Owners of private pools want the floor, walls and waterline cleaned without a cable in the water or a pump on the poolside. We supply pool shops, which sell to these owners, hold spares and do repairs at the counter with ordinary tools. They ask for a cordless robotic pool cleaner that sinks by itself, sits upright, climbs walls and scrubs as it goes. The owner lifts it out full of water and empties it without tools and without touching the dirt. It lives in chlorinated water and sun. It must charge from the shops' existing 21 V, 60 W charger, which has a keyed M12 plug.

We are a mid-sized maker of pool equipment with moulding presses, a toolroom and an assembly hall. Around us are suppliers of castings, sheet metal, turned and milled parts, extrusions, formed sheet, rubber, foam, electronics, motors and printed trial pieces.

| Need | Target or limit |
|---|---|
| Volume | 4,000 a year |
| Factory cost, with battery and tool share | 350 euros |
| Length, width, height | 620 x 500 x 300 mm at most |
| Mass, dry | 11 kg at most |
| Cleaning time on the floor | 6 h |
| Battery and power | 18.5 V nominal, 100 W at most |
| Protection | IP68, at 3 m depth |
| Width scrubbed in one pass | 350 mm at least |
| Travel speed | 0.4 m/s at least |
| Water filtered | 180 litres a minute at least |
| Grit held back | 0.2 mm and larger |
| Dirt held | 6 litres; wet leaves weigh 30 N when emptied |
| Lifting, full of water | 200 N |
| Openings on any way to a pump rotor | 10 mm at most |

---

**It must only just sink**

The awkward pair of demands is 6 hours of running and 11 kg. On the floor I allow 30 W for the pump, 12 W for travel, 8 W for the brush and 2 W for electronics: 52 W, or 312 Wh in 6 h. At 18.5 V the cells come in rows of five. Fifteen 21700 cells hold about 250 Wh and stop after 4.6 h. Twenty hold 333 Wh, of which 95% is 316 Wh. So it is twenty cells, 1.6 kg, with almost nothing to spare.

Battery, motors and board need dry air round them, and air floats. A plain box deep enough for the battery would hold some 1.6 litres more than a tub that hugs its contents. Sinking that takes about 1.8 kg of steel, which brings 9.8 kg to 11.6 kg. So the core is a shallow tray, with a box for the battery and a trough for the two travel motors. Nearly everything else floods, and small vents let the air out. The robot then displaces about 9.6 litres and weighs only 3.3 to 4.4 N in water. A foam float under the lid keeps it upright, and a stainless weight in the left rear corner balances the brush motor at the right front.

At 3 m the water presses with 29 kPa. Over the 0.038 m² inside the core's seal that is 1.1 kN on the lid. A 3 mm O-ring in a groove 2.3 deep is squeezed by 23%, and sixteen screws hold the flange. Gussets carry the load on the raised control panel to the side walls, and ribs keep the pump motor's turret upright.

**Where the dirt goes**

The owner must empty it without touching the dirt. A bag under the robot means turning a wet machine over. A pump above the filter blocks the way out at the top. I put the pump behind the filter, over the core. The basket lifts straight out by a folding handle, and its bottom cover swings open to drop the load.

Water enters through a 30 x 124 mm slot in the floor, passes a silicone flap, and leaves the basket through 150 micron mesh. A suction well encloses basket and pump, and sponge cords close the joints round the basket and its cover. At 250 litres a minute the slot sees 4.17 / 3.72 = 1.1 m/s.

The propeller is 59 mm across with 45 mm pitch. At 3,000 rpm it would move 345 litres a minute without slip, and I expect about 250. It sits on the shaft of a 55 W motor, with no gears. The jet leaves upward at about 1.5 m/s and presses the robot down with 4.17 kg/s x 1.5 m/s = 6 N. On a wall, that 6 N must hold up the few newtons of sunk weight, so the tyres need a friction coefficient near 0.7. This is another reason to keep the sunk weight small.

Rings and vanes in the duct leave gaps under 8 mm. A comb guards the propeller from below while the basket is out, with gaps of 8.2 mm at its tips.

**Two motors for four wheels**

Four driven wheels help over drains and corners. A motor at each wheel would add about a kilogram, two more sealed shafts, and housings beside the basket, which costs more and leaves next to nothing under 11 kg. Instead each side has one 20 W gearmotor in the core. Its 17-tooth pinion turns a 68-tooth ring gear inside the rear wheel, and a toothed belt takes the drive forward. Belt pulleys of 33 and 17 teeth match tyres of 170 and 87 mm within 1%. The robot steers by the speed difference of its sides.

At 225 rpm the motor gives the wheel 56 rpm, or 0.5 m/s. The rated 2.4 N m at a radius of 85 mm is 28 N a side. Drag at 0.4 m/s, taken over the whole frontal rectangle with a coefficient of 1, is about 9 N. Torque is ample; grip is not, because the wheels are pressed down with only 7 to 11 N.

The pinion's hub runs in its own plastic bush, so most of the tooth load stays off the gearbox shaft. The wheels turn on plastic bushes on 10 mm stub axles of 316 stainless. If the full 200 N lands on one wheel, 28 mm out from the axle's collar, the 9.88 mm journal sees 60 MPa. The belt has an aramid cord and no adjuster: the axles stand 0.8 mm further apart than it is wound for.

**A brush with its motor inside**

Driving the brush from the front wheels would tie its speed and direction to travel, and a gear train at its end would run in grit. A 28 mm gearmotor fits inside the roller's 40 mm tube, in a welded pod 34 mm across. Flats on the pod's neck hold it against turning. At 200 rpm it gives 0.45 N m, or 13 N at the fin tips, which is more than so lightly pressed a robot can hold against. The fins bend 1 mm on the floor.

**What 4,000 a year pays for**

Formed sheet would make cheap shells, but every boss would have to be glued in. Moulding gives bosses, ribs and seats in one shot, and at this volume I expect it to carry its tools, so nearly everything is moulded. Most walls are 2 to 3 mm with 0.5 to 1 degree of draft. Chassis and side handles are glass-filled polypropylene, since nylon takes up water. Outer skins are ASA for the sun, the core is PC-ABS, and gears and pulleys are acetal.

The 350 euros decide several things. Left and right wheels share all their pieces. The brush is eleven short sleeves from one small tool, on sawn PVC pipe. Flaps and float are cut from sheet, and wheel bushes are bought.

Large mouldings shrink apart, so each shell, the hood and the core stands on four chassis posts. One has a round collar, one an oblong collar, and three of the four screws pass slots.

**Wires, building and repair**

Battery, travel and pump leads never leave the core. Three 4 mm cables, for two distance sensors and the brush motor, plug into sealed M12 sockets on the core's lid and run forward between the suction well and the shell. Leads from the lid have loops, so the shop can plug them in with the lid held above the tub.

The core is built and leak-tested first. The chassis gets its axles and side handles, then core, brush hood, suction well, propeller and duct, then the shells. The front wheel goes on, the belt is looped over it, and the rear wheel slides into the loop, where a lead-in draws the belt tight. A hub cover and one end screw free a rear wheel again. The basket goes in last.

**Check against the brief**

The model does not yet have two changes named below: the longer basket and body, and the outlet turned backward.

- Size: met, 550 x 440 x 265 mm, the height taken at the grille's front edge. The longer basket below makes it 590 mm long.
- Mass: met, 9.8 kg as rated. The 9.6 litres displaced and the sunk weight together make it nearer 10.1 kg, which is also within the limit. The longer basket brings it to about 10.5 kg: 40 of 550 mm is 7% of the 6 kg or so that are not battery, motors or steel.
- Cleaning time: 6 h on paper with 1% in hand; to be tested, and an aged pack will fall short. At a steady 100 W it is 3.2 h. Whether 6 h must hold for an aged pack is a question for the buyer: five more cells weigh 0.4 kg and need a larger core. With the longer basket that is 10.9 kg before the core's added plastic, so the 11 kg may not hold.
- Battery and power: met. The pack is 18.5 V, and the charge socket, a keyed M12 for 24 V and 5 A, bears the charger's 21 V and 2.9 A; its key and poles have to be checked against the shops' plug. The controller allows the drives 98 W, and the electronics take 2 W. Its current limit follows the voltage, 5.3 A at 18.5 V and 4.7 A on a full pack at 21 V, where a fixed 5.4 A would give 113 W.
- IP68 at 3 m: to be tested. The lid's flexing may use up about half of the propeller's 0.85 mm tip gap.
- Chlorinated water and sun: not shown. Chlorine slowly attacks the acetal of gears, pulleys and wheel bushes; their life has to be found by ageing. The control panel is PC-ABS and the side handles are polypropylene; both need UV-stabilised grades.
- Scrubbed width: met, 399 mm less slits of 1 mm.
- Speed: missed on paper. The wheels give 0.5 m/s, but at a coefficient of 0.7 they hold only 5 to 8 N against the 9 N of drag at 0.4 m/s. For grip the front tyres are TPE of 50 Shore A, softer than the usual TPU but faster to wear; the foam of the rear tyres is softer still. Before release the outlet must also turn the jet 45 degrees backward, so that it pushes. The outlet's shape, the flow it costs and the balance have to be worked out: 4.2 N at 0.26 m above the floor tips the nose down with 1.1 N m. At the long-running setting, where the jet gives 3.8 N, the coefficient needed falls from 9 / 7 = 1.3 to (9 - 2.7) / (3.3 + 2.7) = 1.05, and at full pump speed to (9 - 4.2) / (3.3 + 4.2) = 0.6. The 1.05 is doubtful; whether it grips is to be tested on wet tile, with the drag measured by towing. At 0.7 the drag may be only 2.7 + 0.7 x 6 = 6.9 N; if it is more, nose and hood must be reshaped.
- Flow: to be tested. I expect 250 litres a minute at full speed and 200 at the long-running setting, less what turning the jet backward costs.
- Grit: the 0.15 mm mesh meets it; the sponge seals and the drain flaps in the floor, which could let water past it, are to be tested. So are three unsealed joints, at the inlet's collar (0.1 mm) and at the well's foot and top edge (0.2 mm), which may need sponge cord too.
- Dirt held: missed. About 277 cm² x 182 mm, less the inlet's chimney, is 4.9 litres. I gave the room to the pump and a low deck. Before release the basket, and the robot with it, must grow 40 mm longer: 4 x 19.6 x 18 cm adds 1.4 litres, and 590 mm is within the limit. The deck slopes on down and takes back 0.1, which leaves 6.2 litres, to be measured in a printed trial basket. It costs longer belts and some mass. Front axle, shells, lid, hood and cables have to be laid out for it; six more belt teeth move the axle about 38 mm.
- 30 N on the bottom cover: to be tested on its hinge pins and snap catch.
- Emptying: met by layout, with no tools and no hand in the dirt.
- Lifting at 200 N: to be tested. The rear pair of shell screws takes about 62 N each.
- Openings: met by the guards in duct and well, 8.2 mm at the widest. The lid's grille is coarser and does not count as a guard.
- Sinking, sitting upright and climbing: to be tested. Each 0.1 litre of trapped air takes 1 N off the sunk weight. With its jet turned backward the robot must stay nose up on a wall: driving sideways there, it would need a coefficient of 4.4 / 4.2 = 1.05. At the waterline, nose up, 4.2 + 0.7 x 4.2 - 4.4 leaves 2.7 N, or 0.28 litres raised out of the water; how high the brush then reaches has to be worked out.
- Cost: not costed, so the 350 euros stay open until moulds and bought parts are quoted. Two travel motors, shared wheel pieces, short brush sleeves and cut sheet serve it.
- Volume: met for the moulds. The busiest makes 11 x 4,000 = 44,000 brush sleeves a year, which a steel mould bears.
- Repair with ordinary tools: met for wheels and belts. The brush motor is welded into its pod and can only be changed with it. The core unscrews too, but how a shop proves it tight again has to be worked out.

design.py (build123d, millimetres) builds the pieces and their assembly, and ends with product, the parts list, where each made piece names the folder of its shop programs. Part 1 of 4:

FILE: design.py
"""Cordless robotic pool cleaner. x runs forward from the rear axle, y to the left, z up from the floor."""

import functools
import math
from bisect import bisect
from itertools import accumulate

from build123d import *


# Mouldings
WALL = 2.5
DRAFT = 1.0
FINE_DRAFT = 0.6  # ribs, bosses, bores and teeth
SHUT_OFF = 3.5  # lean of an edge along which the halves of a mould shut on each other
RIB = 1.6
CORNER_R, THICK_CORNER_R = 1.2, 1.5  # inside corners, half a wall: of walls of 2.5 and of 3
ROOT_R, GROOVE_R = 0.8, 0.6  # at the roots of ribs and lips, and in narrow grooves
BIG, SMALL = 4.2, 2.9  # thread-forming screws ST4.2 and ST2.9
PILOT = {BIG: 3.4, SMALL: 2.3}
CLEAR = {BIG: 4.5, SMALL: 3.2}
NEST_H, NEST_PLAY = 4, 0.1  # collars that locate a boss before it is screwed
SLOT_W, SLOT_RUN = 4.8, 1.6  # slots for ST4.2 screws, and oblong collars, are so much longer than wide: they take up what large mouldings shrink apart
SIDES = (-1, 1)  # right, left

# Axles (x, z). Sizes ending in _Y are distances from the middle plane; wheel pieces have them as their z.
REAR_TYRE_D, FRONT_TYRE_D, BRUSH_D = 170, 87, 67
REAR = (0, REAR_TYRE_D / 2)
BELT_TAKE_UP = 0.8  # the axles stand so much further apart than a belt is wound for, which tensions it
BRUSH_BITE = 1  # the fins reach so far under the tyres, and 0.2 more with sleeves and tyres stretched on; they bend on the floor
FRONT = (319.5 + BELT_TAKE_UP, FRONT_TYRE_D / 2)
BRUSH = (431, BRUSH_D / 2 - BRUSH_BITE)
TYRE_Y = (186, 220)
AXLE_D, AXLE_SHANK, COLLAR_D, COLLAR_T = 10, 20, 16, 2
AXLE_SEAT_Y, HUB_Y, AXLE_END_Y = 172.8, (176, 208), 209.4
AXLE_THREAD, AXLE_THREAD_DEPTH = 5, 12
BUSH_D, BUSH_L, BUSH_FLANGE, BUSH_SEAT, BUSH_FIT = 12, 10, 18, 9.2, 0.08  # flanged plain bush 10 x 12 x 10

# Belts, pitch and width of profile H075
BELT_PITCH, BELT_TEETH, REAR_TEETH, FRONT_TEETH = 12.7, 76, 33, 17
BELT_Y = (165, 184)
BELT_CORD, BELT_BACK, BELT_TOOTH, LUG_H, LUG_L = 0.7, 1.9, 2.3, 3.5, 8
CORD_LAYER, CORD_WIDTH, CORD_NOSE = (0, 0.5), 13, 1  # the aramid cord, from the pitch line outward, and the noses that it is wound on
REAR_PITCH_R, FRONT_PITCH_R = (n * BELT_PITCH / math.tau for n in (REAR_TEETH, FRONT_TEETH))
PULLEY_Y, WEB_Y = 163.3, (182.2, 185)

# Ring gear and pinion
MODULE, RING_TEETH, PINION_TEETH, BACKLASH = 1.5, 68, 17, 0.25
PINION_WAY = 20  # degrees above the horizontal, seen from the rear axle
GEAR_DISTANCE = MODULE * (RING_TEETH - PINION_TEETH) / 2
PINION = (REAR[0] + GEAR_DISTANCE * math.cos(math.radians(PINION_WAY)), REAR[1] + GEAR_DISTANCE * math.sin(math.radians(PINION_WAY)))
PINION_Y, PINION_HUB_Y, RING_Y = (166, 179), 156, 167
PINION_FLOAT = 0.2  # its room along the shaft, between the flat's step and the clip
PINION_BUSH, PINION_BUSH_Y = (15, 17, 9, 23), 164.5  # flanged plain bush: bore, outside, length, flange; where its flange seats

# Wheel faces
REAR_TURN = 90
REAR_RIM_R, COVER_R, NOTCH_R, NOTCH_CIRCLE_R = 75, 59, 6.5, 57.5
COVER_SCREW = (13, -18)
COVER_BOSS_L = 3.5
REAR_DRUM_R, REAR_LIP_T, TYRE_RIBS, TYRE_RIB_H = 72, 1.5, 24, 2.3
REAR_RIM_HOLE = 25  # the axle's washer passes it
REAR_STRETCH, FRONT_STRETCH = 2, 0.9  # a tyre's bore is so much under its drum's radius
FLOOD_HOLE, FLOOD_HOLE_R = 4, 58  # they let the air out of the rear wheels
RIM_JOINT_Y, FRONT_JOINT_Y = 198, 206
FRONT_RIM_R, FRONT_DRUM_R, CAP_R, FRONT_SCREW_R = 38, 37, 15, 22.5
CAP_DEPTH, CAP_LEDGE, CAP_ARM_W = (1.5, 9, 11), 1.5, 5  # under the rim's face: the cap's face, its seat and its barbs
CAP_FLAT_R = CAP_R - 0.6
TREAD_COUNT, TREAD_DEPTH, TREAD_GROOVE = 44, 1.2, 2

# Wheel guards
GUARD_Y, GUARD_R, MUDGUARD_R, MUDGUARD_Y, MUDGUARD_BEND = 160.5, 81, 95.5, 216, 8
MUDGUARD_ANGLES, SHROUD_ANGLES, SHROUD_SEAM = (55, 107), (-40, 24), -10
GUARD_SCREWS = [(34 * math.cos(math.radians(a)), 34 * math.sin(math.radians(a))) for a in (140, 220, 300)]
GUARD_SEAT_Y = 168

# Side handles
HANDLE_AT, HANDLE_RISE = (117, 39), 2.5  # foot of the rear arm (x, z); degrees
HANDLE_SPAN, HANDLE_H, HANDLE_W, HANDLE_WALL = 147, 36, 12.6, 2.4
HANDLE_Y, SKIRT_Y = (154.3, 207), 189
HANDLE_SCREWS, HANDLE_BOSS_L = [(x, z) for x in (0, HANDLE_SPAN) for z in (9, 25)], 14
HANDLE_VENT = (HANDLE_SPAN - 1, 195)  # at the top of its channel

# Shells. A ring is (height at x = 0 or 400, height at the seam, half outline); the top ring lies just above the deck.
DECK_Z, DECK_SLOPE = 254, 11
SEAM_X, SEAM_GAP = 133, 0.4
SEAM_KNEE_Z = 90  # under it, behind the side handle, the seam leans as a shut-off
FRONT_RINGS = [
    (40, 40, [(424, 0), (423, 42), (419, 80), (411, 108), (394, 123), (360, 138), (322, 154), (272, 160), (200, 161), (156, 161), (110, 161)]),
    (66, 70, [(422, 0), (421, 42), (417, 80), (409, 107), (392, 121), (359, 137), (322, 153), (272, 159), (200, 160), (156, 160), (110, 160)]),
    (82, 100, [(419, 0), (418, 41), (413, 78), (405, 104), (388, 118), (356, 134), (320, 150), (270, 158), (200, 159), (156, 159), (110, 159)]),
    (106, 128, [(404, 0), (403, 38), (397, 72), (388, 96), (374, 110), (346, 126), (312, 140), (265, 148), (200, 150), (156, 150), (110, 150)]),
    (None, None, [(330, 0), (329, 24), (321, 49), (309, 69), (296, 84), (277, 99), (254, 110), (226, 115), (190, 117), (156, 119), (110, 117)]),
]
REAR_RINGS = [
    (40, 40, [(-64, 0), (-64, 70), (-64, 130), (-60, 161), (-25, 161), (25, 161), (65, 161), (90, 161), (110, 161), (156, 161)]),
    (70, 70, [(-63, 0), (-63, 70), (-63, 130), (-59, 160), (-25, 160), (25, 160), (65, 160), (90, 160), (110, 160), (156, 160)]),
    (100, 100, [(-62, 0), (-62, 70), (-61, 128), (-57, 159), (-24, 159), (25, 159), (65, 159), (90, 159), (110, 159), (156, 159)]),
    (135, 128, [(-55, 0), (-54, 68), (-47, 114), (-32, 147), (-4, 157), (30, 158), (65, 158), (90, 151), (110, 150), (156, 150)]),
    (163, 155, [(-33, 0), (-32, 58), (-25, 100), (-7, 130), (16, 145), (40, 153), (66, 151), (90, 142), (110, 141), (156, 142)]),
    (180, 178, [(-16, 0), (-16, 52), (-11, 92), (2, 116), (20, 126), (42, 131), (68, 132), (90, 133), (110, 134), (156, 135)]),
    (198, 198, [(-2, 0), (-1, 45), (2, 82), (9, 102), (26, 111), (46, 117), (68, 122), (90, 126), (110, 128), (156, 129)]),
    (228, 216, [(1, 0), (2, 44), (5, 79), (12, 97), (28, 106), (47, 111), (69, 116), (90, 120), (110, 122), (156, 124)]),
    (None, None, [(3, 0), (4, 43), (7, 77), (14, 94), (29, 102), (48, 107), (70, 111), (90, 115), (110, 117), (156, 119)]),
]
FRONT_EDGE = [(100, 50), (252, 50), (254, 83, 3), (273, 83, 3), (275, 50), (283, 50, 3), (294, 76, 25), (348, 85, 40), (395, 77.5, 60), (450, 77.5)]  # lower edges (x, z, radius)
REAR_EDGE = [(-90, 68), (-48, 68), (-44.6, 124, 36), (47.6, 124, 30), (51, 68), (107.4, 68), (108, 77, 3), (126, 77, 3), (126.6, 68), (170, 68)]
NOSE_GATE = (419, 77.5)
SENSOR_LEAN = 3
SENSORS = [(seat, tuple(Vector(1, 0, 0).rotate(Axis.Y, -SENSOR_LEAN).rotate(Axis.Z, way))) for seat, way in (((361, 0, 160), 0), ((309, -108, 165), -75))]  # seat and line of sight
SENSOR_FLAT_R, SENSOR_BLEND_R, SENSOR_THREAD, SENSOR_HOLE, SENSOR_SEAT = 12.5, 30, 16, 16.2, (-2.7, 0.2)
LABEL = [(391, -34, 6), (414, -34, 6), (414, 34, 6), (391, 34, 6)]
LABEL_DEPTH = 0.4
POD_Z = (150, 197)
POD_FOOT, POD_TOP = [(-34, 144, 54), (104, 144, 36)], [(-23, 131, 68), (65, 131, 18)]
PANEL_WINDOW = [(-16, 120, 52), (45, 120, 8)]
GRIP_OPENING = [(25, 88, 15), (122, 108, 3.5), (50, 63, 100)]
GRIP_H, GRIP_ROUND, DECK_ROUND = 33, 4, 3
GRIP_VENT = [(10.5, 78), (15.5, 88.5), (26, 97.5), (43, 103.2), (63, 107.8), (83, 111.8)]  # an air slit along the top of the loop handle
SHELL_VENTS, VENT_D, SLIT_W, SLIT_BRIDGE = [(49, 123.5), (121, 108.5)], 2.4, 1.2, 2
FRONT_MOUNTS = [(165, 139, 118, 33), (322, 121, 100, 30)]  # x, y, z of the joint, depth of the pilot hole
REAR_MOUNTS = [(101, 140, 118, 34), (-42, 70, 114, 33)]

# Lid and basket handle, in the deck's plane (s along its slope)
LID_CENTRES, CROWN_H, CROWN_R, SHOULDER_R, SHOULDER_ANGLE = (165, 226), 23, 600, 37, 8.2
LID_GAP, LID_WALL = 0.2, 2.2
TONGUE_R, TONGUE_END = 89, 65
TONGUE_TAIL = [(TONGUE_END, 15, 40), (123, TONGUE_R, 85)]
BAIL_PIVOT, BAIL_END_R, BAIL_STUB_D, BAIL_GAP = (184, 9), 8.5, 6, 0.6
HOOK_Y, FINGER_LIP = (106, 109), (47.5, 14)  # the lip's tip and half width
BUMPER_H, BUMPER_HOLE, BUMPER_D, BUMPER_HEAD = 6, 3, 6, 1.5  # the handle's detent
PUMP_X, GRILLE_Z, GRILLE_TILT, GRILLE_RINGS, GRILLE_SPOKES, GRILLE_BAR = 105, 260.5, 7, (9, 21, 32), 8, 1.8
LID_VENTS, LID_HOLES = [(x, s * y) for x, y in ((119, 66), (198, 94)) for s in SIDES], [(91, -36), (91, 36), (297, 0), (311, 0)]
BAIL_VENT, BAIL_VENT_IN = (70, 92, 116, 142, 168), 2.5  # an air slit along the handle's inner edge: its bridges, and how far in it lies
LID_SCREWS = [(x, s * y) for x, y in ((200, 55), (280, 35)) for s in SIDES]

# Chassis
CHASSIS = [(-57, 154, 22), (272, 154, 8), (288, 138, 8), (346, 138, 8)]
CHASSIS_Z, CHASSIS_WALL, CHASSIS_DRAFT, SEAT_Z = (14, 78), 3, 0.75, 20
CHASSIS_EDGE = [(-90, 78), (-40, 78), (-35, 114, 6), (10, 114, 10), (22, 78), (280, 78), (284, 74), (338, 74), (340, 71.3), (380, 71.3)]
DRUM_R, DRUM_Y = 29, 161
SPRUE_PAD = (160, 0)  # the sprue is cut off at this pad, level with the lowest spigots
INLET = [(252, 62, 8), (282, 62, 8)]
DRAIN, DRAIN_FLAP_D, FLAP_T = (200, 122), 42, 1.5
SPIGOT_SHARE, SPIGOT_HOLE = 0.85, 6  # a washer seats on a spigot this share of the rubber's thickness high; the hole round it
SWEEPER_X, SWEEPER_SCREWS, SWEEPER_L, SWEEPER_BASE = 232, (-100, -50, 0, 50, 100), 220, 3.5
TRIM_AT, TRIM_D, TRIM_L = (-32.5, 129.5), 36, 47  # a weight in the left rear corner balances the brush motor in the right front one
TRIM_THREAD, TRIM_THREAD_DEPTH, TRIM_DRILL = 4, 11, (3.3, 15)

# Sealed core
CORE = [(-19, 104, 15), (2, 133, 15), (68, 133, 15), (128, 90, 15)]  # inside, at the flange
CORE_WALL, FLANGE_Z, FLANGE_W, FLANGE_T = 3, 122, 15.5, 4
TRAY_Z, TUB_Z, TROUGH_Z = 108, SEAT_Z + 0.5, 72  # undersides of the tray, the battery's box and the motors' trough
BOX_Y, TROUGH_W = 48.5, 50  # inside
CORD_D, GROOVE = 3, (2.2, 6.1, 2.3)  # 3 mm cord seal; the groove's edges from the inside, and its depth
FLANGE_SCREWS = [(x, s * y) for x, y in ((-30, 28), (-30, 82), (-17.4, 125), (12, 144), (60, 144), (104.4, 120.4), (139, 78), (139, 32)) for s in SIDES]
CORE_MOUNTS, CORE_SEAT_Z = [(x, s * 78) for x in (-10, 95) for s in SIDES], TRAY_Z - NEST_H - 0.5
PLATEAU_Z, PANEL_Z, TURRET_Z = 150, 194, 182
PANEL = [(-17, 121, 56), (50, 121, 10)]
TOWER_GUSSET_X, TOWER_GUSSET_H = (26, 36, 46), (6, 27)  # gussets carry the water's load on the panel's tower out to the side walls; height at wall and tower
TURRET_RIB_Y, TURRET_RIB_T, TURRET_RIB_H = 24, 1.8, (5, 17)  # ribs keep the pump's turret upright under that load; height at tower and turret
MOTOR_D, MOTOR_PILOT, MOTOR_BOLT_R, SHAFT_D, SHAFT_FLAT = 42, 12, 17.5, 8, 7
MOTOR_Y, MOTOR_SEAT, TRAVEL_MOTOR_L, PUMP_MOTOR_L = 132.2, 4, 83, 55
MOTOR_LAND, MOTOR_PAD = 9, 39  # widths of a travel motor's seats, inside and outside
SEAL_D, SEAL_W, NOSE_R, NOSE_L = 16, 5, 11, 15  # lip seals 8 x 16 x 5
CELL_D, CELL_L, CELL_PITCH, CELLS = 21.2, 70, 21.6, (5, 4)
BATTERY_X, BATTERY = 54, (110, 89, 76)
BATTERY_Z = TUB_Z + CORE_WALL
PAD, PAD_GAP, PAD_Y = (100, 12, 3), 2, 15  # two strips of foam on the battery, squeezed by a third
CLAMP_SCREWS, CLAMP_FOOT_Z = [(BATTERY_X + a * 63, s * 30) for a in SIDES for s in SIDES], 35
BOARD, BOARD_CORNER, BOARD_HOLES, BOARD_Z = (112, 94, 1.6), 3, [(a * 51, s * 42) for a in SIDES for s in SIDES], 112
SOCKETS = {  # the board's plugs, from its centre
    "battery": (-49, 25), "switch": (-49, 0), "charger": (-49, -32), "right motor": (-27, -41), "left motor": (-27, 41), "brush motor": (-1, -41), "pump motor": (-1, 41),
    "side sensor": (21, -41), "front sensor": (21, 41), "right electrode": (38, -41), "left electrode": (38, 41), "status lamp": (-33, -8), "battery lamp": (-33, 8),
}
BULKHEADS = {"side sensor": (74, -70, -30), "front sensor": (74, 70, 30), "brush motor": (74, -98, -30)}  # M12 sockets: place, and the way that the plug points
CABLE_D = 4  # of the three cables that run in the water
ELECTRODES = [(103, -76), (103, 76)]
TEST_PORT = (74, 98)  # for the maker's leak test; it is screwed shut and lies under the shell
SWITCH_AT, SOCKET_AT, LAMPS = (2, -22), (32, 45), [(35, -35), (35, -55)]
KNOB_AT, KNOB_D, KNOB_H, KNOB_FIN = (11, -102), 14, 4, 12  # the finned knob on the right shoulder is moulded with the lid

# Pump
PROPELLER_D, PROPELLER_PITCH, BLADES, BLADE_ANGLE, BLADE_T, PROPELLER_Z = 59, 45, 4, 76, 2.2, (206, 222)
WELL_FOOT = [(146, 122, 6), (331, 122, 122)]  # middle of the suction well's wall, round the basket
WELL_HEAD = [(60, 52, 30), (104, 52, 20), *WELL_FOOT]  # over the core, it takes in the pump
WELL_ROOT, WELL_DRAFT, WELL_FLOOR, WELL_FOOT_Z, FENCE_Z = 3.8, 0.55, 2.4, 23.5, 28
TURRET_HOLE_R = MOTOR_D / 2 + CORE_WALL + 0.8  # in its floor
WELL_PLAY, KERB_Z = 0.2, 31  # its edges stand in grooves of chassis and duct
ROOF_DROP, ROOF_RAMP, ROOF_LIP, ROOF_EDGE = 34.5, (139, 150), 6, 4.3  # the duct's plate roofs the well: level over the pump, then so far under the deck
THROAT_PLAY, THROAT_DEPTH = 0.45, 4.5  # the plate's throat round the basket ends so far under the deck
DUCT_Z, DUCT_LEG_Z, DUCT_WALL = (200, 260), (PLATEAU_Z + WELL_FLOOR, 202.5), 2
DUCT_LEGS = [(44 * math.cos(math.radians(a)), 44 * math.sin(math.radians(a))) for a in (75, 135, -135, -75)]
STATOR_Z, STATOR_RINGS, STATOR_VANES, STATOR_T = (230, 238), (4.5, 13.3, 22.1), 5, 1.2  # the finger guard in the duct: no gap is over 8 wide
COMB_X, COMB_PITCH, COMB_FINS, COMB_T = (134, 146), 10, 19, 1.8  # fins in the well guard the propeller from below while the basket is out

# Brush and hood
SEGMENTS, SEGMENT_L, FINS, FIN_ROOT, FIN_TIP, FIN_SLIT, SLEEVE_D = 11, 36.3, 14, 1.4, 1, 1, 44
TUBE_D, TUBE_WALL, TUBE_L, DRIVE_PIN_Y, DRIVE_PIN_D, DRIVE_PIN_HOLE = 40, 2, 398, 66.5, 4, 3.9
ROLLER_FLOAT_D, ROLLER_FLOAT_Y = 38, (-185, 57)
BARB_Y, BARB_H, BARB_W, BARB_HOLE = (191, 194), 0.6, 3, 4.5  # the roller rings snap into cross holes of the tube
JOURNAL_D, JOURNAL_Y, NECK, NECK_END_Y = 24, (187, 201.5), (14, 18), 210
RING_START_Y, END_FLOAT = BARB_Y[0], 0.5  # the pod has so much room toward the drive pin, and 1.8 toward the ring
BRUSH_MOTOR_D, BRUSH_MOTOR_Y, BRUSH_SHAFT_D, BRUSH_SHAFT_FLAT, PEG_R = 28, (108.5, 180.5), 6, 5.4, 10
MOTOR_RING = (21, 29, 3)  # foam behind the brush motor, squeezed by a third
HOOD_Z, HOOD_END_Y, HOOD_FRONT_X, HOOD_LIP_Z = (12, 74), 205, 451, 69.5
HOOD_FOOT, HOOD_TOP = [(347, 133, 4), (354, 142, 8), (375, 209, 0), (480, 209, 0)], [(347.7, 132, 4), (357, 141, 8), (406, 208, 0), (480, 208, 0)]  # its flanks beside the front wheels are straight
HOOD_MOUNTS, HOOD_MOUNT_Z = [(x, s * y) for x, y in ((331, 59), (304, 100)) for s in SIDES], 56
HOOD_TONGUE_X, HOOD_TONGUE_Y, HOOD_RIB_H = 297, 107, 14
HOOD_CABLE_WAY, HOOD_CABLE_GRIP, END_CABLE_WAY, CABLE_SLOT = (358, -112), (374, -145, 46), (393, 35), 6  # the brush motor's cable is laid in from below
RIDGE_Z, RIDGE_FOOT, RIDGE_TOP = 101, [(420, HOOD_END_Y, 4), (HOOD_FRONT_X, HOOD_END_Y, 4)], [(427, 196, 6), (444, 196, 6)]
RIDGE_VENTS, RIDGE_SLITS = (47, 124, 177), [(-130, 87), (0, 122), (130, 87)]
RIDGE_SCREWS, RIDGE_JOINT_Z = [(435.5, s * y) for y in (25, 155) for s in SIDES], 88
STRUT_Y, STRUT_W, STRUT_X, STRUT_Z = 72, 12, 389, 100
END_HOUSING = [(370, 12, 7), (451.5, 12, 22), (451.5, 74, 8), (392, 77, 26)]
END_HOUSING_Y, END_VENT = 220, (424, 433)
END_STUDS, END_STUD_D, END_STUD_L = [(403, 59), (441, 59)], 4, 10
END_SCREW, END_TAB_W, END_TAB_Y = (385, 196), 10, 191  # one screw from below holds each end housing by its tab

# Filter basket
BASKET_X, BASKET_R, BASKET_WALL, BASKET_DRAFT, BASKET_PLAY = (151, 320.5), 101.5, 2.2, 0.75, 3
BASKET_NOSE_X = BASKET_X[1] - BASKET_R  # centre of its round front
BASKET_SEAL_D, BASKET_SEAL_DEPTH, BASKET_SEAL_GAP = 4, 10, 2.8  # a sponge cord seals it in the duct's throat, so far under the deck
BASKET_RIBS, BASKET_VENT = (BASKET_SEAL_DEPTH - 4, BASKET_SEAL_DEPTH + 4), (159, 85)
WINDOW_ROWS, WINDOW_DROP, MESH_Z = [(54, 96), (102, 144), (150, None)], 16, 50
SIDE_WINDOWS, END_WINDOWS = [(162, 214), (220, 272)], [(-66, -26), (-20, 20), (26, 66)]
BASKET_GATE_X, GATE_ROOM = 217, 1.2  # it is gated under its right rim; the room that the scar has there
COVER_PIVOT, COVER_Z, COVER_PLAY, COVER_RIM, CHIMNEY_Z = (176, 25), (21, 36.5), 0.7, 3.2, 62
COVER_SEAL_D, COVER_GROOVE = 3, (31, 35, 1.6)  # a sponge cord seals it above hinge and catch: the groove's edges, and its depth
COVER_RIB_Y, HINGE_PIN = 86, (4, 12)
CATCH_Y, CATCH_T, CATCH_TOP, CATCH_SLIT, CATCH_POCKET_X = (-33, 7), 2.4, 28, 1.2, 301  # the catch is a length of the cover's rim, from its root to its tip
CATCH_BARB_Y, CATCH_SILL, CATCH_BITE, CATCH_SWING, CATCH_PAD_W, STOP_Y = (-19, -11), 24, 1.1, 6.2, 14, (16, 34)
FLAP_SCREWS, FLAP_BOSS_L = [(246, y) for y in (-45, 0, 45)], 9
INLET_FLAP_T = 3  # silicone of 40 Shore A: it spans the chimney under the water that stands in the basket when the robot is lifted out
FLOAT_T, FLOAT_RIBS = 12, (220, 260)

DECK = Plane((0, 0, DECK_Z), x_dir=(math.cos(math.radians(DECK_SLOPE)), 0, -math.sin(math.radians(DECK_SLOPE))), z_dir=(math.sin(math.radians(DECK_SLOPE)), 0, math.cos(math.radians(DECK_SLOPE))))
UP = (Align.CENTER, Align.CENTER, Align.MIN)
DOWN = (Align.CENTER, Align.CENTER, Align.MAX)
OVER = Rot(180, 0, 0)
BOTTOM, TOP = 0, -1


# ---------------------------------------------------------------- sketches and repeated features


def lean(height, draft=DRAFT):
    return abs(height) * math.tan(math.radians(draft))


def polar(radius, angle, z=0.0):
    return Vector(radius * math.cos(angle), radius * math.sin(angle), z)


def deck_z(x):
    return DECK_Z - x * math.tan(math.radians(DECK_SLOPE))


def outline(corners, inset=0.0, z=0.0, plane=Plane.XY):
    """A face through corners (x, y) or (x, y, radius), moved inward by inset, at height z over the plane."""
    points = [Vector(c[0], c[1]) for c in corners]
    sense = math.copysign(1, sum(a.cross(b).Z for a, b in zip(points, points[1:] + points[:1])))
    bends = []
    for k, corner in enumerate(corners):
        a, b = (points[k] - points[k - 1]).normalized(), (points[(k + 1) % len(points)] - points[k]).normalized()
        turn = sense * math.atan2(a.cross(b).Z, a.dot(b))
        inward, convex = Vector(-a.Y - b.Y, a.X + b.X).normalized() * sense, math.copysign(1, turn)
        tip = points[k] + inward * (inset / math.cos(turn / 2)) + Vector(0, 0, z)
        radius = max(corner[2] - inset * convex, 0.3) if len(corner) > 2 and corner[2] else 0
        run = radius * math.tan(abs(turn) / 2)
        bends.append((tip - a * run, tip + inward * (convex * radius * (1 / math.cos(turn / 2) - 1)), tip + b * run))
    edges = []
    for bend, following in zip(bends, bends[1:] + bends[:1]):
        if (bend[0] - bend[2]).length > 1e-6:
            edges.append(Edge.make_three_point_arc(*bend))
        if (bend[2] - following[0]).length > 1e-6:
            edges.append(Edge.make_line(bend[2], following[0]))
    return Face(Wire(edges)).moved(plane.location)


def both(half):
    """The whole outline from its left half."""
    return [(c[0], -c[1], *c[2:]) for c in half] + half[::-1]


def rectangle(x0, x1, y0, y1, radius=0):
    return [(x0, y0, radius), (x1, y0, radius), (x1, y1, radius), (x0, y1, radius)]


def drafted(corners, z0, z1, draft=DRAFT, inset=0.0, plane=Plane.XY):
    """A prism from z0 to z1 that narrows by its draft on the way (it widens if the draft is negative)."""
    return Solid.make_loft([outline(corners, inset, z0, plane).outer_wire(), outline(corners, inset + lean(z1 - z0, draft), z1, plane).outer_wire()], ruled=True)


def round_end(body, radius, end):
    """A body with the edges of its bottom or top rounded."""
    return body.fillet(radius, body.edges().group_by(Axis.Z)[end])


def sharp_edges(body):
    """The edges at which a body's faces meet at more than 40 degrees."""
    sides = {}
    for face in body.faces():
        for edge in face.edges():
            sides.setdefault(edge, []).append(face)
    return ShapeList(edge for edge, faces in sides.items() if faces[0].normal_at(edge @ 0.5).get_angle(faces[-1].normal_at(edge @ 0.5)) > 40)


def inside_corners(body):
    return sharp_edges(body).filter_by(Edge.is_interior)


def roots(body, z):
    """The inside corners at which ribs, posts and walls stand on a level face."""
    return sharp_edges(body).filter_by(lambda edge: all(abs(edge.position_at(k / 2).Z - z) < 0.01 for k in range(3))).filter_by(Edge.is_interior)


def across(corners, y0=-300, y1=300):
    """A side view (x, z), extruded from y0 to y1."""
    return Solid.extrude(outline(corners, 0, -y0, Plane.XZ), (0, y1 - y0, 0))


def section(corners):
    """A half section (radius, z), to revolve about Z."""
    return outline(corners, plane=Plane.XZ)


def turned(corners):
    return Solid.revolve(section(corners), 360, Axis.Z)


def below_deck(depth=0.0):
    return Solid.make_box(900, 700, 400, DECK.offset(-depth - 400)).moved(Pos(DECK.x_dir * -200 + Vector(0, -350, 0)))


def deck_slice(top, bottom):
    return below_deck(top) - below_deck(bottom)


def sideways(side, x=0, z=0, y=0, turn=0):
    """A place on that side, with its z pointing outward and its x turned up from the forward direction."""
    return Pos(x, side * y, z) * Rot(-90 * side, 0, 0) * Rot(0, 0, -side * turn)


def boss(length, screw=BIG):
    """A screw boss with its mouth at z = 0 and its root at z = length."""
    return turned([(0, 0), (screw, 0), (screw + lean(length, FINE_DRAFT), length), (0, length)])


def pilot(depth, screw=BIG):
    """The hole for a thread-forming screw, from z = 0 up, with its lead-in."""
    r = PILOT[screw] / 2
    return turned([(0, 0), (r + 0.4, 0), (r, 0.5), (r - lean(depth, FINE_DRAFT), depth), (0, depth)])


def tower(height, screw=BIG, inset=0.0):
    """A hollow post from z = 0 up to its screw seat; inset gives the room inside it."""
    r = screw + 3.1 - inset
    return turned([(0, 0), (r + lean(height), 0), (r + lean(inset), height - inset), (0, height - inset)])


def nest(radius, run=0.0):
    """A collar on z = 0, with a lead-in, that takes a boss or leg of this radius; run makes it so much longer along x."""
    bore = radius + NEST_PLAY
    wall = [(bore, -0.5), (bore + 1.7, -0.5), (bore + 1.6, NEST_H), (bore + 0.8, NEST_H), (bore + lean(NEST_H, FINE_DRAFT), NEST_H - 1)]
    if not run:
        return turned(wall)
    start = section(wall).rotate(Axis.Z, -90)
    half = Solid.revolve(start, 180, Axis.Z).fuse(Solid.extrude(start, (-run, 0, 0))).moved(Pos(run / 2, 0, 0))
    return half.fuse(half.rotate(Axis.Z, 180))


def band(plan, z0, z1, half, draft=DRAFT):
    """A wall along a plan, which is twice half thick at z0 and thins by its draft toward z1."""
    return drafted(plan, z0, z1, draft, -half) - drafted(plan, z0, z1, -draft, half)


def rib(start, end, z0, z1, thick=RIB):
    """A rib between two points of the plan, with its root at z0 and its tip at z1."""
    a, b = Vector(*start), Vector(*end)
    half = thick / 2 + lean(z1 - z0, FINE_DRAFT)
    return drafted(rectangle(0, (b - a).length, -half, half), z0, z1, FINE_DRAFT, plane=Plane(a, x_dir=b - a, z_dir=(0, 0, 1)))


def coved_rib(start, end, z0, z1, thick=RIB):
    """A rib that stands on a level face at z0, with a cove on each side of its root."""
    a, b, sunk = Vector(*start), Vector(*end), z0 + math.copysign(0.5, z0 - z1)
    half = thick / 2 + lean(z1 - z0, FINE_DRAFT)
    flank = [(half + 1, sunk), (half + 1, z0), (half, z0, ROOT_R), (thick / 2, z1)]
    profile = flank + [(-y, *rest) for y, *rest in flank[::-1]]
    return Solid.extrude(outline(profile, plane=Plane.YZ), ((b - a).length, 0, 0)).moved(Plane(a, x_dir=b - a, z_dir=(0, 0, 1)).location)


def d_bore(diameter, flat, z0, z1, draft=FINE_DRAFT):
    """A round with one flat, toward +x. It has its size halfway, and is drafted toward both ends."""
    middle, more, r, x = (z0 + z1) / 2, lean((z1 - z0) / 2, draft), diameter / 2, flat - diameter / 2
    return turned([(0, z0), (r + more, z0), (r, middle), (r + more, z1), (0, z1)]) - across([(x + more, z0), (diameter, z0), (diameter, z1), (x + more, z1), (x, middle)])


def leg(z0, z1, inset=0.0):
    """A hollow leg from z0 up to its mouth at z1, that a small screw goes down; inset gives the room inside it."""
    r = SMALL + 2.4 - inset
    return turned([(0, z0 + inset), (r, z0 + inset), (r + lean(z1 - z0 - inset, FINE_DRAFT), z1), (0, z1)])


def spigot(rubber):
    """The spigot under a washer, which keeps a screw from crushing a rubber piece that is so thick; it stands on z = 0."""
    return Solid.make_cylinder(SMALL, SPIGOT_SHARE * rubber)


def gate_land(x, z, inward):
    """A small upright face on a sloping edge, which the gate is cut off at."""
    return across(rectangle(x, x + 1.5 * inward, z, z + 1.8), -5, 5)


# ---------------------------------------------------------------- the skin


def blend(points, count):
    """Points on the smooth curve that a polygon guides, from its first corner to its last."""
    guide, out = [points[0] * 2 - points[1], *points, points[-1] * 2 - points[-2]], []
    for k in range(count):
        i, f = divmod(0.5 + k * (len(points) - 1) / (count - 1), 1)
        a, b, c = guide[int(i):int(i) + 3]
        out.append(a * ((1 - f) ** 2 / 2) + b * (0.5 + f - f * f) + c * (f * f / 2))
    return out


def evenly(points, count):
    run = [0, *accumulate((b - a).length for a, b in zip(points, points[1:]))]
    spots = [(min(bisect(run, s := run[-1] * k / (count - 1)), len(run) - 1), s) for k in range(count)]
    return [points[i - 1] + (points[i] - points[i - 1]) * ((s - run[i - 1]) / (run[i] - run[i - 1])) for i, s in spots]


def with_sensor_seats(point):
    """The skin swells above each sensor and dips below it, to a nearly upright seat."""
    for seat, sight in SENSORS:
        reach, sight = point - Vector(seat), Vector(sight)
        out = reach.dot(sight)
        share = min(max((SENSOR_BLEND_R - (reach - sight * out).length) / (SENSOR_BLEND_R - SENSOR_FLAT_R), 0), 1)
        if abs(out) < 2 * SENSOR_BLEND_R:
            point -= sight * (out * share * share * (3 - 2 * share))
    return point


@functools.cache
def skin_net(front):
    """The outer surface of a shell, as rings of points from its foot to above the deck."""
    rings, end_x, steps = (FRONT_RINGS, 400, 5) if front else (REAR_RINGS, 0, 3)
    guides = []
    for z_end, z_seam, half in rings:
        ring = [(x, -y) for x, y in half[:0:-1]] + half
        height = (lambda x: deck_z(x) + 6) if z_end is None else (lambda x: z_seam + (z_end - z_seam) * (x - SEAM_X) / (end_x - SEAM_X))
        guides.append(blend([Vector(x, y, height(x)) for x, y in ring], steps * (len(ring) - 1) + 1))
    net = zip(*(evenly(blend(list(column), 160), 34 if front else 26) for column in zip(*guides)))
    return [[with_sensor_seats(p) for p in ring] for ring in net]


@functools.cache
def skin(front, depth=0.0):
    """The solid that a shell's surface encloses, depth under its outside. It runs on past the seam, the deck and the lower edge."""
    net, sections = skin_net(front), []
    for v, ring in enumerate(net):
        points = []
        for u, p in enumerate(ring):
            along = ring[min(u + 1, len(ring) - 1)] - ring[max(u - 1, 0)]
            normal = along.cross(net[min(v + 1, len(net) - 1)][u] - net[max(v - 1, 0)][u]).normalized() * (1 if front else -1)
            if v in (0, len(net) - 1):  # the end rings stay flat
                level = DECK.z_dir if v else Vector(0, 0, 1)
                normal = (normal - level * normal.dot(level)) / (1 - normal.dot(level) ** 2)
            points.append(p - normal * depth)
        sections.append(Wire([Edge.make_spline(points, parameters=list(range(len(points)))), Edge.make_line(points[-1], points[0])]))
    return Solid.make_loft(sections)


def deck_edges(body, side=TOP):
    """The edges of the top or the underside of a body's deck, without the straight one at or beyond the seam."""
    return [e for e in body.faces().filter_by(DECK).sort_by(Axis(DECK.origin, DECK.z_dir))[side].edges() if abs(e.center().X - SEAM_X) > 25 or abs(e.center().Y) > 1]


def under_edge(edge):
    return across([*edge, (edge[-1][0], -100), (edge[0][0], -100)])


def beyond_seam(front):
    """What lies on the other shell's side of the seam, which leans forward by its draft."""
    x, far = SEAM_X + (SEAM_GAP if front else -SEAM_GAP) / 2, -100 if front else 400
    knee = x - lean(150 - SEAM_KNEE_Z, FINE_DRAFT)
    return across([(knee, SEAM_KNEE_Z), (knee - lean(SEAM_KNEE_Z, SHUT_OFF), 0), (far, 0), (far, 300), (x + lean(150, FINE_DRAFT), 300)])


def shell_boss(x, y, z, depth, front):
    """A boss that hangs from the shell's wall, and the rib that ties it to the wall."""
    outward = (x - 30, y) if x < 0 else (x, y + math.copysign(40, y))
    return (boss(75).moved(Pos(x, y, z)).fuse(rib((x, y), outward, z + 74, z + 8, 1.2)) - pilot(depth).moved(Pos(x, y, z))) & skin(front, WALL / 2)


def basket_plan(rear_x=BASKET_X[0]):
    return both([(rear_x, BASKET_R, 8), (BASKET_X[1], BASKET_R, BASKET_R)])


def strut_notch(side):
    y, top, head = side * STRUT_Y, STRUT_Z + 1.5, STRUT_W / 2 + 0.1
    foot = head + lean(top - 60, SHUT_OFF)
    arch = [(y - foot, 60), (y + foot, 60), (y + head, top, 5), (y - head, top, 5)]
    return Solid.extrude(outline(arch, 0, STRUT_X - 6, Plane.YZ), (60, 0, 0))


def sensor_place(k):
    seat, sight = SENSORS[k]
    return Plane(seat, z_dir=sight).location


def make_front_shell():
    with BuildPart() as shell:
        add(skin(True) & below_deck())
        fillet(deck_edges(shell.part), DECK_ROUND)
        add(skin(True, WALL) & below_deck(WALL), mode=Mode.SUBTRACT)
        add([under_edge(FRONT_EDGE), beyond_seam(True), *(strut_notch(s) for s in SIDES)], mode=Mode.SUBTRACT)
        # the opening for the basket, and the notches that the handle's hooks swing through
        extrude(outline(basket_plan(100), -BASKET_PLAY, 186), 60, dir=(0, 0, 1), mode=Mode.SUBTRACT)
        pivot_x = DECK.from_local_coords((BAIL_PIVOT[0], 0, 0)).X
        extrude(outline(rectangle(pivot_x - 21, pivot_x - 1.4, -HOOK_Y[1] - 1, HOOK_Y[1] + 1, 1), 0, 200), 40, dir=(0, 0, 1), mode=Mode.SUBTRACT)
        # the recess for the label
        add(Solid.extrude(outline(LABEL, 0, 80), (0, 0, 60)) - skin(True, LABEL_DEPTH), mode=Mode.SUBTRACT)
        with Locations(*(sensor_place(k) * Pos(0, 0, SENSOR_SEAT[0]) for k in range(len(SENSORS)))):
            Cylinder(SENSOR_FLAT_R - 1.5, SENSOR_SEAT[1] - SENSOR_SEAT[0], align=UP)
            Cylinder(SENSOR_HOLE / 2, 12, mode=Mode.SUBTRACT)
        add([shell_boss(x, s * y, z, depth, True) for x, y, z, depth in FRONT_MOUNTS for s in SIDES])
        add(gate_land(*NOSE_GATE, -1))
        ceiling = shell.faces().filter_by(DECK).sort_by(Axis(DECK.origin, DECK.z_dir))[BOTTOM]
        fillet(ceiling.edges().sort_by(SortBy.LENGTH)[-1], CORNER_R)
    return shell.part


def shoulder_pod(depth=0.0):
    """The shoulders beside the loop handle, which frame the control panel."""
    pod = Solid.make_loft([outline(both(POD_FOOT), 1.2 * depth, POD_Z[0]).outer_wire(), outline(both(POD_TOP), 0.85 * depth, POD_Z[1] - depth).outer_wire()], ruled=True)
    return pod.fillet(4.5 - depth, pod.edges().group_by(Axis.Z)[-1])


def grip_opening(depth=0.0):
    return round_end(drafted(both(GRIP_OPENING), DECK_Z + 6, POD_Z[1] - depth, 1.5, -depth - 0.8), CORNER_R + depth, BOTTOM)


@functools.cache
def rear_body(depth=0.0, rounded=True):
    """The rear shell's solid, depth under its outside, with the edges of its deck rounded or still sharp."""
    body = (skin(False, depth) & below_deck(depth)) - grip_opening(depth)
    return (body.fillet(GRIP_ROUND - depth, deck_edges(body)) if rounded else body).fuse(shoulder_pod(depth + 0.3))


def panel_window():
    return drafted(both(PANEL_WINDOW), POD_Z[1] - 12, DECK_Z, SHUT_OFF, -0.5) & below_deck(GRIP_H)


def shell_vents():
    """Slits in the loop handle, and holes in shoulders and deck, that let the air out."""
    vents = []
    for s in SIDES:
        corners = [Vector(x, s * y) for x, y in GRIP_VENT]
        for a, b in zip(corners, corners[1:]):
            way, length, top, bottom = (b - a).normalized(), (b - a).length - SLIT_BRIDGE, deck_z(a.X) + 1, deck_z(b.X) - 4
            more, side = lean(top - bottom, FINE_DRAFT), Vector(0, 0, 1).cross(way)
            mouth = Plane(a + way * SLIT_BRIDGE / 2 - side * (SLIT_W / 2 + more) + Vector(0, 0, top), x_dir=way, z_dir=side)
            vents.append(Solid.make_wedge(length, top - bottom, SLIT_W + 2 * more, more, more, length - more, SLIT_W + more, mouth))
        vents += [Solid.make_cone(VENT_D / 2 - 0.1, VENT_D / 2 + 0.1, 10, Plane((x, s * y, z - 8))) for (x, y), z in zip(SHELL_VENTS, (POD_Z[1], deck_z(SHELL_VENTS[1][0])))]
    return vents


def make_rear_shell():
    with BuildPart() as shell:
        add(rear_body(rounded=False))
        add(under_edge(REAR_EDGE), mode=Mode.SUBTRACT)
        add(beyond_seam(False), mode=Mode.SUBTRACT)
        add(rear_body(WALL, rounded=False), mode=Mode.SUBTRACT)
        fillet(deck_edges(shell.part, BOTTOM), GRIP_ROUND - WALL)
        fillet(deck_edges(shell.part), GRIP_ROUND)
        add(panel_window(), mode=Mode.SUBTRACT)
        with Locations((PUMP_X, 0, POD_Z[1] + 10)):  # the pump's duct passes the deck
            Cylinder(PROPELLER_D / 2 + 6, 60, align=UP, mode=Mode.SUBTRACT)
        add([shell_boss(x, s * y, z, depth, False) for x, y, z, depth in REAR_MOUNTS for s in SIDES])
        add(shell_vents(), mode=Mode.SUBTRACT)
    return shell.part


# ---------------------------------------------------------------- lid and basket handle


@functools.cache
def dome(depth=0.0):
    """The oval dome that lid and handle share, in the deck's own frame and depth under its outside; it runs on below the deck."""
    at = lambda centre, radius, angle: centre + Vector(math.sin(math.radians(angle)), 0, math.cos(math.radians(angle))) * radius
    crown = Vector(0, 0, CROWN_H - CROWN_R)
    shoulder = at(crown, CROWN_R - SHOULDER_R, SHOULDER_ANGLE)
    top = [at(crown, CROWN_R - depth, SHOULDER_ANGLE * k / 2) for k in range(3)]
    edge = [at(shoulder, SHOULDER_R - depth, a) for a in (SHOULDER_ANGLE, 40, 72)]
    foot = Vector(0, 0, edge[-1].Z)
    half = Face(Wire([Edge.make_three_point_arc(*top), Edge.make_three_point_arc(*edge), Edge.make_line(edge[-1], foot), Edge.make_line(foot, top[0])]))
    rear, front = LID_CENTRES
    parts = [Solid.revolve(half.moved(Pos(s, 0, 0) * Rot(0, 0, a)), 180, Axis((s, 0, 0), (0, 0, 1))) for s, a in ((rear, 90), (front, -90))]
    parts += [Solid.extrude(half.moved(Pos(rear, 0, 0) * Rot(0, 0, a)), (front - rear, 0, 0)) for a in (90, -90)]
    return parts[0].fuse(*parts[1:])


def tongue(inset=0.0, draft=2):
    """The part of the dome that belongs to the lid: its front, and the tongue inside the handle."""
    end = BAIL_PIVOT[0] + BAIL_END_R + BAIL_GAP
    return drafted(both([*TONGUE_TAIL, (end, TONGUE_R, 0), (end, 130, 0), (360, 130, 0)]), -9, 40, draft, inset - lean(9, draft), DECK)


def grille_plane(depth=0.0):
    return Plane(Pos(PUMP_X, 0, GRILLE_Z - depth) * Rot(0, -GRILLE_TILT, 0))


def outlet(depth=0.0):
    """The flared boss that carries the grille."""
    r = GRILLE_RINGS[-1] + 1.8 - depth
    flare = turned([(0, 236), (r + 30, 236), (r + 30, 242.5 - depth), (r + 4.5, 250 - depth, 22 + depth), (r - 1.5, 270), (0, 270)]).moved(Pos(PUMP_X, 0, 0))
    return flare.split(grille_plane(1.3 * depth), Keep.BOTTOM) & Solid.make_cylinder(58, 60, Plane((PUMP_X + 14, 0, 220)))


@functools.cache
def lid_body(depth=0.0):
    return dome(depth).moved(DECK.location).fuse(outlet(depth)) & tongue(depth)


def lid_room():
    room = dome(LID_WALL).moved(DECK.location) & tongue(LID_WALL)
    return room.fillet(CORNER_R, [edge for edge in sharp_edges(room) if DECK.to_local_coords(edge @ 0.5).Z > 0]) + (outlet(LID_WALL) & tongue(LID_WALL))


def bail_axis(side=1):
    return DECK.location * sideways(side, *BAIL_PIVOT)


def stub_slot():
    """The slots in the lid's wall that take the handle's stubs from below."""
    x, _, z = bail_axis().position
    r = BAIL_STUB_D / 2 + 0.15
    return across([(x - r - 0.3, z - 20), (x + r + 0.3, z - 20), (x + r, z + r, r - 0.1), (x - r, z + r, r - 0.1)], -TONGUE_R - 1, TONGUE_R + 1)


def bumper_place():
    """On the lid's rear wall, looking at the handle."""
    return DECK.location * Pos(TONGUE_END + lean(BUMPER_H, 2), 0, BUMPER_H) * Rot(0, -88, 0)


def lid_seat_z(x):
    return deck_z(x) + 0.4


def make_lid():
    with BuildPart() as lid:
        add(lid_body())
        add([lid_room(), below_deck(-LID_GAP)], mode=Mode.SUBTRACT)
        add(stub_slot(), mode=Mode.SUBTRACT)
        with BuildSketch(Plane((PUMP_X, 0, GRILLE_Z - 12))):  # the grille's openings
            Circle(GRILLE_RINGS[2] - GRILLE_BAR / 2)
            Circle(GRILLE_RINGS[1] + GRILLE_BAR / 2, mode=Mode.SUBTRACT)
            Circle(GRILLE_RINGS[1] - GRILLE_BAR / 2)
            Circle(GRILLE_RINGS[0] + GRILLE_BAR / 2, mode=Mode.SUBTRACT)
            with PolarLocations(0, GRILLE_SPOKES // 2, angular_range=180):
                Rectangle(80, GRILLE_BAR, mode=Mode.SUBTRACT)
            Circle(GRILLE_RINGS[0] - GRILLE_BAR / 2)
        extrude(amount=30, mode=Mode.SUBTRACT)
        with BuildSketch(Plane.XY.offset(190)):  # air vents
            with Locations(*LID_VENTS):
                Rectangle(1.5, 7)
            with Locations(*LID_HOLES):
                Circle(VENT_D / 2)
        extrude(amount=80, mode=Mode.SUBTRACT)
        with Locations(bumper_place()):
            Cylinder(BUMPER_HOLE / 2, 2 * LID_WALL + 1, mode=Mode.SUBTRACT)
        rear = lid.vertices().sort_by(Axis.X)[0]
        add(gate_land(rear.X - 0.1, rear.Z, 1))
        add([(boss(30, SMALL) - pilot(13, SMALL)).moved(Pos(x, y, lid_seat_z(x))) & dome(LID_WALL / 2).moved(DECK.location) for x, y in LID_SCREWS])
        # two ribs that press into the float
        add([rib((x, -40), (x, 40), deck_z(x) + CROWN_H + 1, deck_z(x) + FLOAT_T - 2, 1.2) & dome(LID_WALL / 2).moved(DECK.location) for x in FLOAT_RIBS])
    return lid.part


def hook(side):
    """The lock: a toe under the pivot that lies beneath the shell's ledge while the handle is folded."""
    s, h = BAIL_PIVOT
    toe = across([(s - 8, h - 16.5, 2), (s + 5, h - 16.5, 1), (s + 5, h - 12.3, 1), (s - 2.5, h - 12.3, 0.5), (s - 2.5, LID_GAP), (s - 8, LID_GAP)], *sorted(side * y for y in HOOK_Y))
    root = drafted(rectangle(s - 8.2, s + 10, side * (HOOK_Y[0] - 0.2), side * 120), h + 3, LID_GAP) & dome(LID_WALL / 2)
    return toe.fuse(root & handle_reach())


def handle_reach(depth=0.0):
    """The handle seen from the side, with its round end."""
    (s, h), r = BAIL_PIVOT, BAIL_END_R
    if depth:
        return across([(0, -5), (s + r - depth + 0.2, -5), (s + r - depth, h + r - depth, r - depth), (s - 20 - depth, h + r - depth), (s - 20 - depth, 40), (0, 40)])
    return across([(0, LID_GAP), (s + r, LID_GAP, r), (s + r, h + r, r), (s - 20, h + r), (s - 20, 40), (0, 40)])

def handle_gap(depth=0.0):
    """The room inside the horseshoe."""
    return drafted(both([*TONGUE_TAIL, (260, TONGUE_R, 0)]), -9, 40, -DRAFT, lean(9) - BAIL_GAP - depth)


def make_basket_handle():
    """In the deck's own frame."""
    with BuildPart() as handle:
        add((dome() & handle_reach()) - handle_gap())
        channel = (dome(LID_WALL) & handle_reach(LID_WALL)) - handle_gap(LID_WALL)
        add(channel.fillet(ROOT_R, sharp_edges(channel).filter_by_position(Axis.Z, 4, CROWN_H).filter_by_position(Axis.X, 0, LID_CENTRES[0])), mode=Mode.SUBTRACT)
        with Locations(*(sideways(side, *BAIL_PIVOT, TONGUE_R - 5) for side in SIDES)):
            Cylinder(BAIL_STUB_D / 2, 6.5, align=UP)
        add([hook(side) for side in SIDES])
        slit = handle_gap(BAIL_VENT_IN + SLIT_W) - handle_gap(BAIL_VENT_IN)
        add([slit & drafted(rectangle(a + SLIT_BRIDGE, b - SLIT_BRIDGE, -120, 120), 40, 4) for a, b in zip(BAIL_VENT, BAIL_VENT[1:])], mode=Mode.SUBTRACT)
        tip, half = FINGER_LIP
        extrude(outline(both([(tip, half, 3), (tip + 7.7, half, 0)]), 0, LID_GAP), LID_WALL, dir=(0, 0, 1))
    return handle.part


# ---------------------------------------------------------------- chassis, guards and side handles


HANDLE_PLACE = Pos(HANDLE_AT[0], 0, HANDLE_AT[1]) * Rot(0, -HANDLE_RISE, 0)


def handle_screws():
    return [(p.X, p.Z) for p in ((HANDLE_PLACE * Pos(x, 0, z)).position for x, z in HANDLE_SCREWS)]


def chassis_tray(depth=0.0):
    """The chassis's solid, depth under its outside; it runs on above the rim."""
    return drafted(both(CHASSIS), 130, CHASSIS_Z[0] + depth, CHASSIS_DRAFT, depth - lean(130 - CHASSIS_Z[1], CHASSIS_DRAFT))


def chassis_room():
    return round_end(chassis_tray(CHASSIS_WALL), THICK_CORNER_R, BOTTOM)


def on_floor(feature, radius):
    """A feature of the chassis with a cove round its root, on a patch of the floor."""
    floor, box = CHASSIS_Z[0] + CHASSIS_WALL, feature.bounding_box()
    body = feature + across(rectangle(box.min.X - 2, box.max.X + 2, floor - 1, floor), box.min.Y - 2, box.max.Y + 2)
    return body.fillet(radius, roots(body, floor))


def chassis_inside_y(z):
    return CHASSIS[0][1] - CHASSIS_WALL - lean(CHASSIS_Z[1] - z, CHASSIS_DRAFT)


def post_groups():
    """The tops of the four hollow posts that carry each shell, the hood and the core; a screw passes each from below."""
    shells = [[Vector(x, s * y, z) for x, y, z, _ in mounts for s in SIDES] for mounts in (FRONT_MOUNTS, REAR_MOUNTS)]
    return shells + [[Vector(x, y, z) for x, y in mounts] for mounts, z in ((HOOD_MOUNTS, HOOD_MOUNT_Z), (CORE_MOUNTS, CORE_SEAT_Z))]


def chassis_towers():
    return [tuple(top) for posts in post_groups() for top in posts]


def tower_vent():
    """A notch through the top of a post and its collar, which lets the air out; z = 0 is the screw's seat."""
    return drafted(rectangle(BIG - 0.1, 10, -1.1, 1.1), NEST_H, -WALL - 2.5).rotate(Axis.Z, 45)


def well_half(z):
    """Half the thickness of the suction well's wall."""
    return WELL_ROOT / 2 - lean(z - PLATEAU_Z, WELL_DRAFT)


def axle_boss(root_y):
    """A boss for a pressed axle; its z is the distance from the middle plane."""
    return turned([(0, root_y), (COLLAR_D / 2 + 0.5 + lean(AXLE_SEAT_Y - root_y), root_y), (COLLAR_D / 2 + 0.5, AXLE_SEAT_Y), (0, AXLE_SEAT_Y)])


def axle_gussets(root_y, rib_r):
    gusset = rib((0, 0), (40, 0), root_y, AXLE_SEAT_Y) & across([(4, root_y), (rib_r, root_y), (rib_r - 1, GUARD_Y - 1), (COLLAR_D / 2, AXLE_SEAT_Y - 2), (4, AXLE_SEAT_Y - 2)])
    return [gusset.rotate(Axis.Z, a) for a in range(45, 360, 90)]


def make_chassis():
    bottom, floor = CHASSIS_Z[0], CHASSIS_Z[0] + CHASSIS_WALL
    front_y, side_y = CHASSIS[-1][1] - 2, CHASSIS[0][1] - 2
    with BuildPart() as chassis:
        add(chassis_tray())
        fillet(chassis.edges().group_by(Axis.Z)[0], 2.5)
        # the axle bosses, the drums round the front ones, and their gussets
        drum = turned([(DRUM_R - WALL - 0.4, front_y), (DRUM_R, front_y), (DRUM_R - 0.4, DRUM_Y, 1), (DRUM_R - WALL, DRUM_Y)])
        for feature, axle in ((axle_boss(side_y + 0.6), REAR), (axle_boss(front_y), FRONT), (drum, FRONT)):
            for s in SIDES:
                add(feature.moved(sideways(s, *axle)))
                fillet(chassis.edges(Select.NEW).sort_by(SortBy.LENGTH)[-2:], CORNER_R)
        for axle, root_y, rib_r in ((REAR, side_y + 0.6, 17), (FRONT, front_y, DRUM_R - 0.8)):
            with Locations(*(sideways(s, *axle) for s in SIDES)):
                add(axle_gussets(root_y, rib_r))
            fillet(chassis.edges(Select.NEW).filter_by(lambda edge: edge.length > 3 * RIB), ROOT_R)
        add([chassis_room(), across([*CHASSIS_EDGE, (380, 140), (-90, 140)])], mode=Mode.SUBTRACT)
        add([on_floor(tower(z - bottom).moved(Pos(x, y, bottom)), THICK_CORNER_R) for x, y, z in chassis_towers()])
        # gussets behind the side handles, and webs that tie the core's posts to each other and to the walls at the rear axles
        (rear_post, post_y), (front_post, _) = CORE_MOUNTS[1], CORE_MOUNTS[3]
        webs = [rib((rear_post, s * post_y), (front_post, s * post_y), floor - 1, TROUGH_Z - 2) for s in SIDES]
        for x, y, top in ((140, 131, 70), (240, 131, 70), (rear_post, post_y, TRAY_Z - 10), (12, 139, TRAY_Z - 10)):
            webs += [rib((x, s * y), (x, s * (side_y + 0.6)), floor - 1, top) for s in SIDES]
        add(webs)
        fillet(chassis.edges(Select.NEW).filter_by_position(Axis.Z, floor - 1, TROUGH_Z - 10), CORNER_R)
        floor_ribs = [((x, -148), (x, 148)) for x in (rear_post, 55, 125, 178)] + [((-50, s * post_y), (338, s * post_y)) for s in SIDES]
        add([coved_rib(*ends, floor, SEAT_Z, 2) for ends in floor_ribs])
        # the grooved kerb that the suction well stands in, the fence that locates the basket, and the collar that the basket's inlet shuts on
        groove = well_half(WELL_FOOT_Z) + WELL_PLAY + lean(KERB_Z - WELL_FOOT_Z, 2)
        kerb = on_floor(band(both(WELL_FOOT), floor - 1, KERB_Z, groove + 1.8), CORNER_R) - round_end(band(both(WELL_FOOT), KERB_Z, floor, groove, 2), GROOVE_R, BOTTOM)
        fence = drafted(basket_plan(), floor - 1, FENCE_Z, inset=-3.2) - drafted(basket_plan(), SEAT_Z, floor - 2, inset=1.5)
        add([kerb, on_floor(fence - drafted(basket_plan(), SEAT_Z, FENCE_Z + 1, -4, -0.5), CORNER_R), on_floor(drafted(both(INLET), floor - 1, COVER_Z[0] - 0.1, inset=-WALL), CORNER_R)])
        # the inlet, a pocket in the basket's seat under the scar of its gate, and the room in the posts
        pocket = drafted(rectangle(BASKET_GATE_X - 6, BASKET_GATE_X + 6, -BASKET_R - 0.45, 4 - BASKET_R), SEAT_Z, SEAT_Z - GATE_ROOM, 3)
        add([drafted(both(INLET), bottom - 1, SEAT_Z + 2), pocket, *(tower(z - bottom, inset=WALL).moved(Pos(x, y, bottom)) for x, y, z in chassis_towers())], mode=Mode.SUBTRACT)
        # of four posts, a round collar on the first locates the piece and an oblong one on the second keeps it square; the screws' slots point at the first
        firsts = [posts[0] for posts in post_groups()]
        aimed = [Plane(top, x_dir=(top.X - first.X, top.Y - first.Y, 0), z_dir=(0, 0, 1)) for first, *others in post_groups() for top in others]
        seats = [nest(BIG).moved(Pos(first)) for first in firsts] + [nest(BIG, SLOT_RUN).moved(second.location) for second in aimed[::3]]
        holes = [Solid.make_cylinder(CLEAR[BIG] / 2, 8, Plane(first).offset(-4)) for first in firsts]
        holes += [tower_vent().moved(Pos(top)) for top in chassis_towers()]
        # in the floor: bosses for the inlet brush and the drain flaps, the sprue's pad, the trim weight's hole and the drain holes
        for spots, rubber, top, end in (([(SWEEPER_X, y) for y in SWEEPER_SCREWS], SWEEPER_BASE, SEAT_Z, SEAT_Z), ([(DRAIN[0], s * DRAIN[1]) for s in SIDES], FLAP_T, WELL_FOOT_Z - 0.3, WELL_FOOT_Z - 1.5)):
            mouth = bottom - SPIGOT_SHARE * rubber
            seats += [boss(top - floor + 1, SMALL).moved(Pos(*spot, top) * OVER) for spot in spots] + [spigot(rubber).moved(Pos(*spot, mouth)) for spot in spots]
            holes += [pilot(end - mouth, SMALL).moved(Pos(*spot, mouth)) for spot in spots]
        seats.append(Solid.make_cone(4, 3.3, SPIGOT_SHARE * SWEEPER_BASE, Plane((*SPRUE_PAD, bottom), z_dir=(0, 0, -1))))
        holes.append(Solid.make_cylinder(CLEAR[BIG] / 2, CHASSIS_WALL, Plane((*TRIM_AT, bottom))))
        holes += [Solid.make_cylinder(4.5, CHASSIS_WALL, Plane((DRAIN[0], s * DRAIN[1], bottom))).moved(spot) for s in SIDES for spot in GridLocations(16, 20, 2, 2)]
        # outside the walls: the seats of guards and handles, and the axles' bores
        guard_seat = boss(GUARD_SEAT_Y - side_y - 0.8) - pilot(GUARD_SEAT_Y - side_y - 2.5)
        seats += [guard_seat.moved(sideways(s, REAR[0] + x, REAR[1] + z, GUARD_SEAT_Y) * OVER) for x, z in GUARD_SCREWS for s in SIDES]
        for place in (sideways(s, x, z, HANDLE_Y[0]) for x, z in handle_screws() for s in SIDES):
            seats.append(Solid.make_cylinder(5.5, 2, Plane(place).offset(-2)))
            holes.append(Solid.make_cylinder(CLEAR[BIG] / 2, 5, Plane(place).offset(-5)))
        bore = turned([(0, -40), (AXLE_D / 2, -40), (AXLE_D / 2, -0.8), (AXLE_D / 2 + 0.5, 0), (0, 0)])
        holes += [bore.moved(sideways(s, *axle, AXLE_SEAT_Y)) for axle in (REAR, FRONT) for s in SIDES]
        add(seats)
        with BuildSketch(*aimed):
            SlotCenterToCenter(SLOT_RUN, SLOT_W)
        extrude(amount=4, both=True, mode=Mode.SUBTRACT)
        add(holes, mode=Mode.SUBTRACT)
    return chassis.part
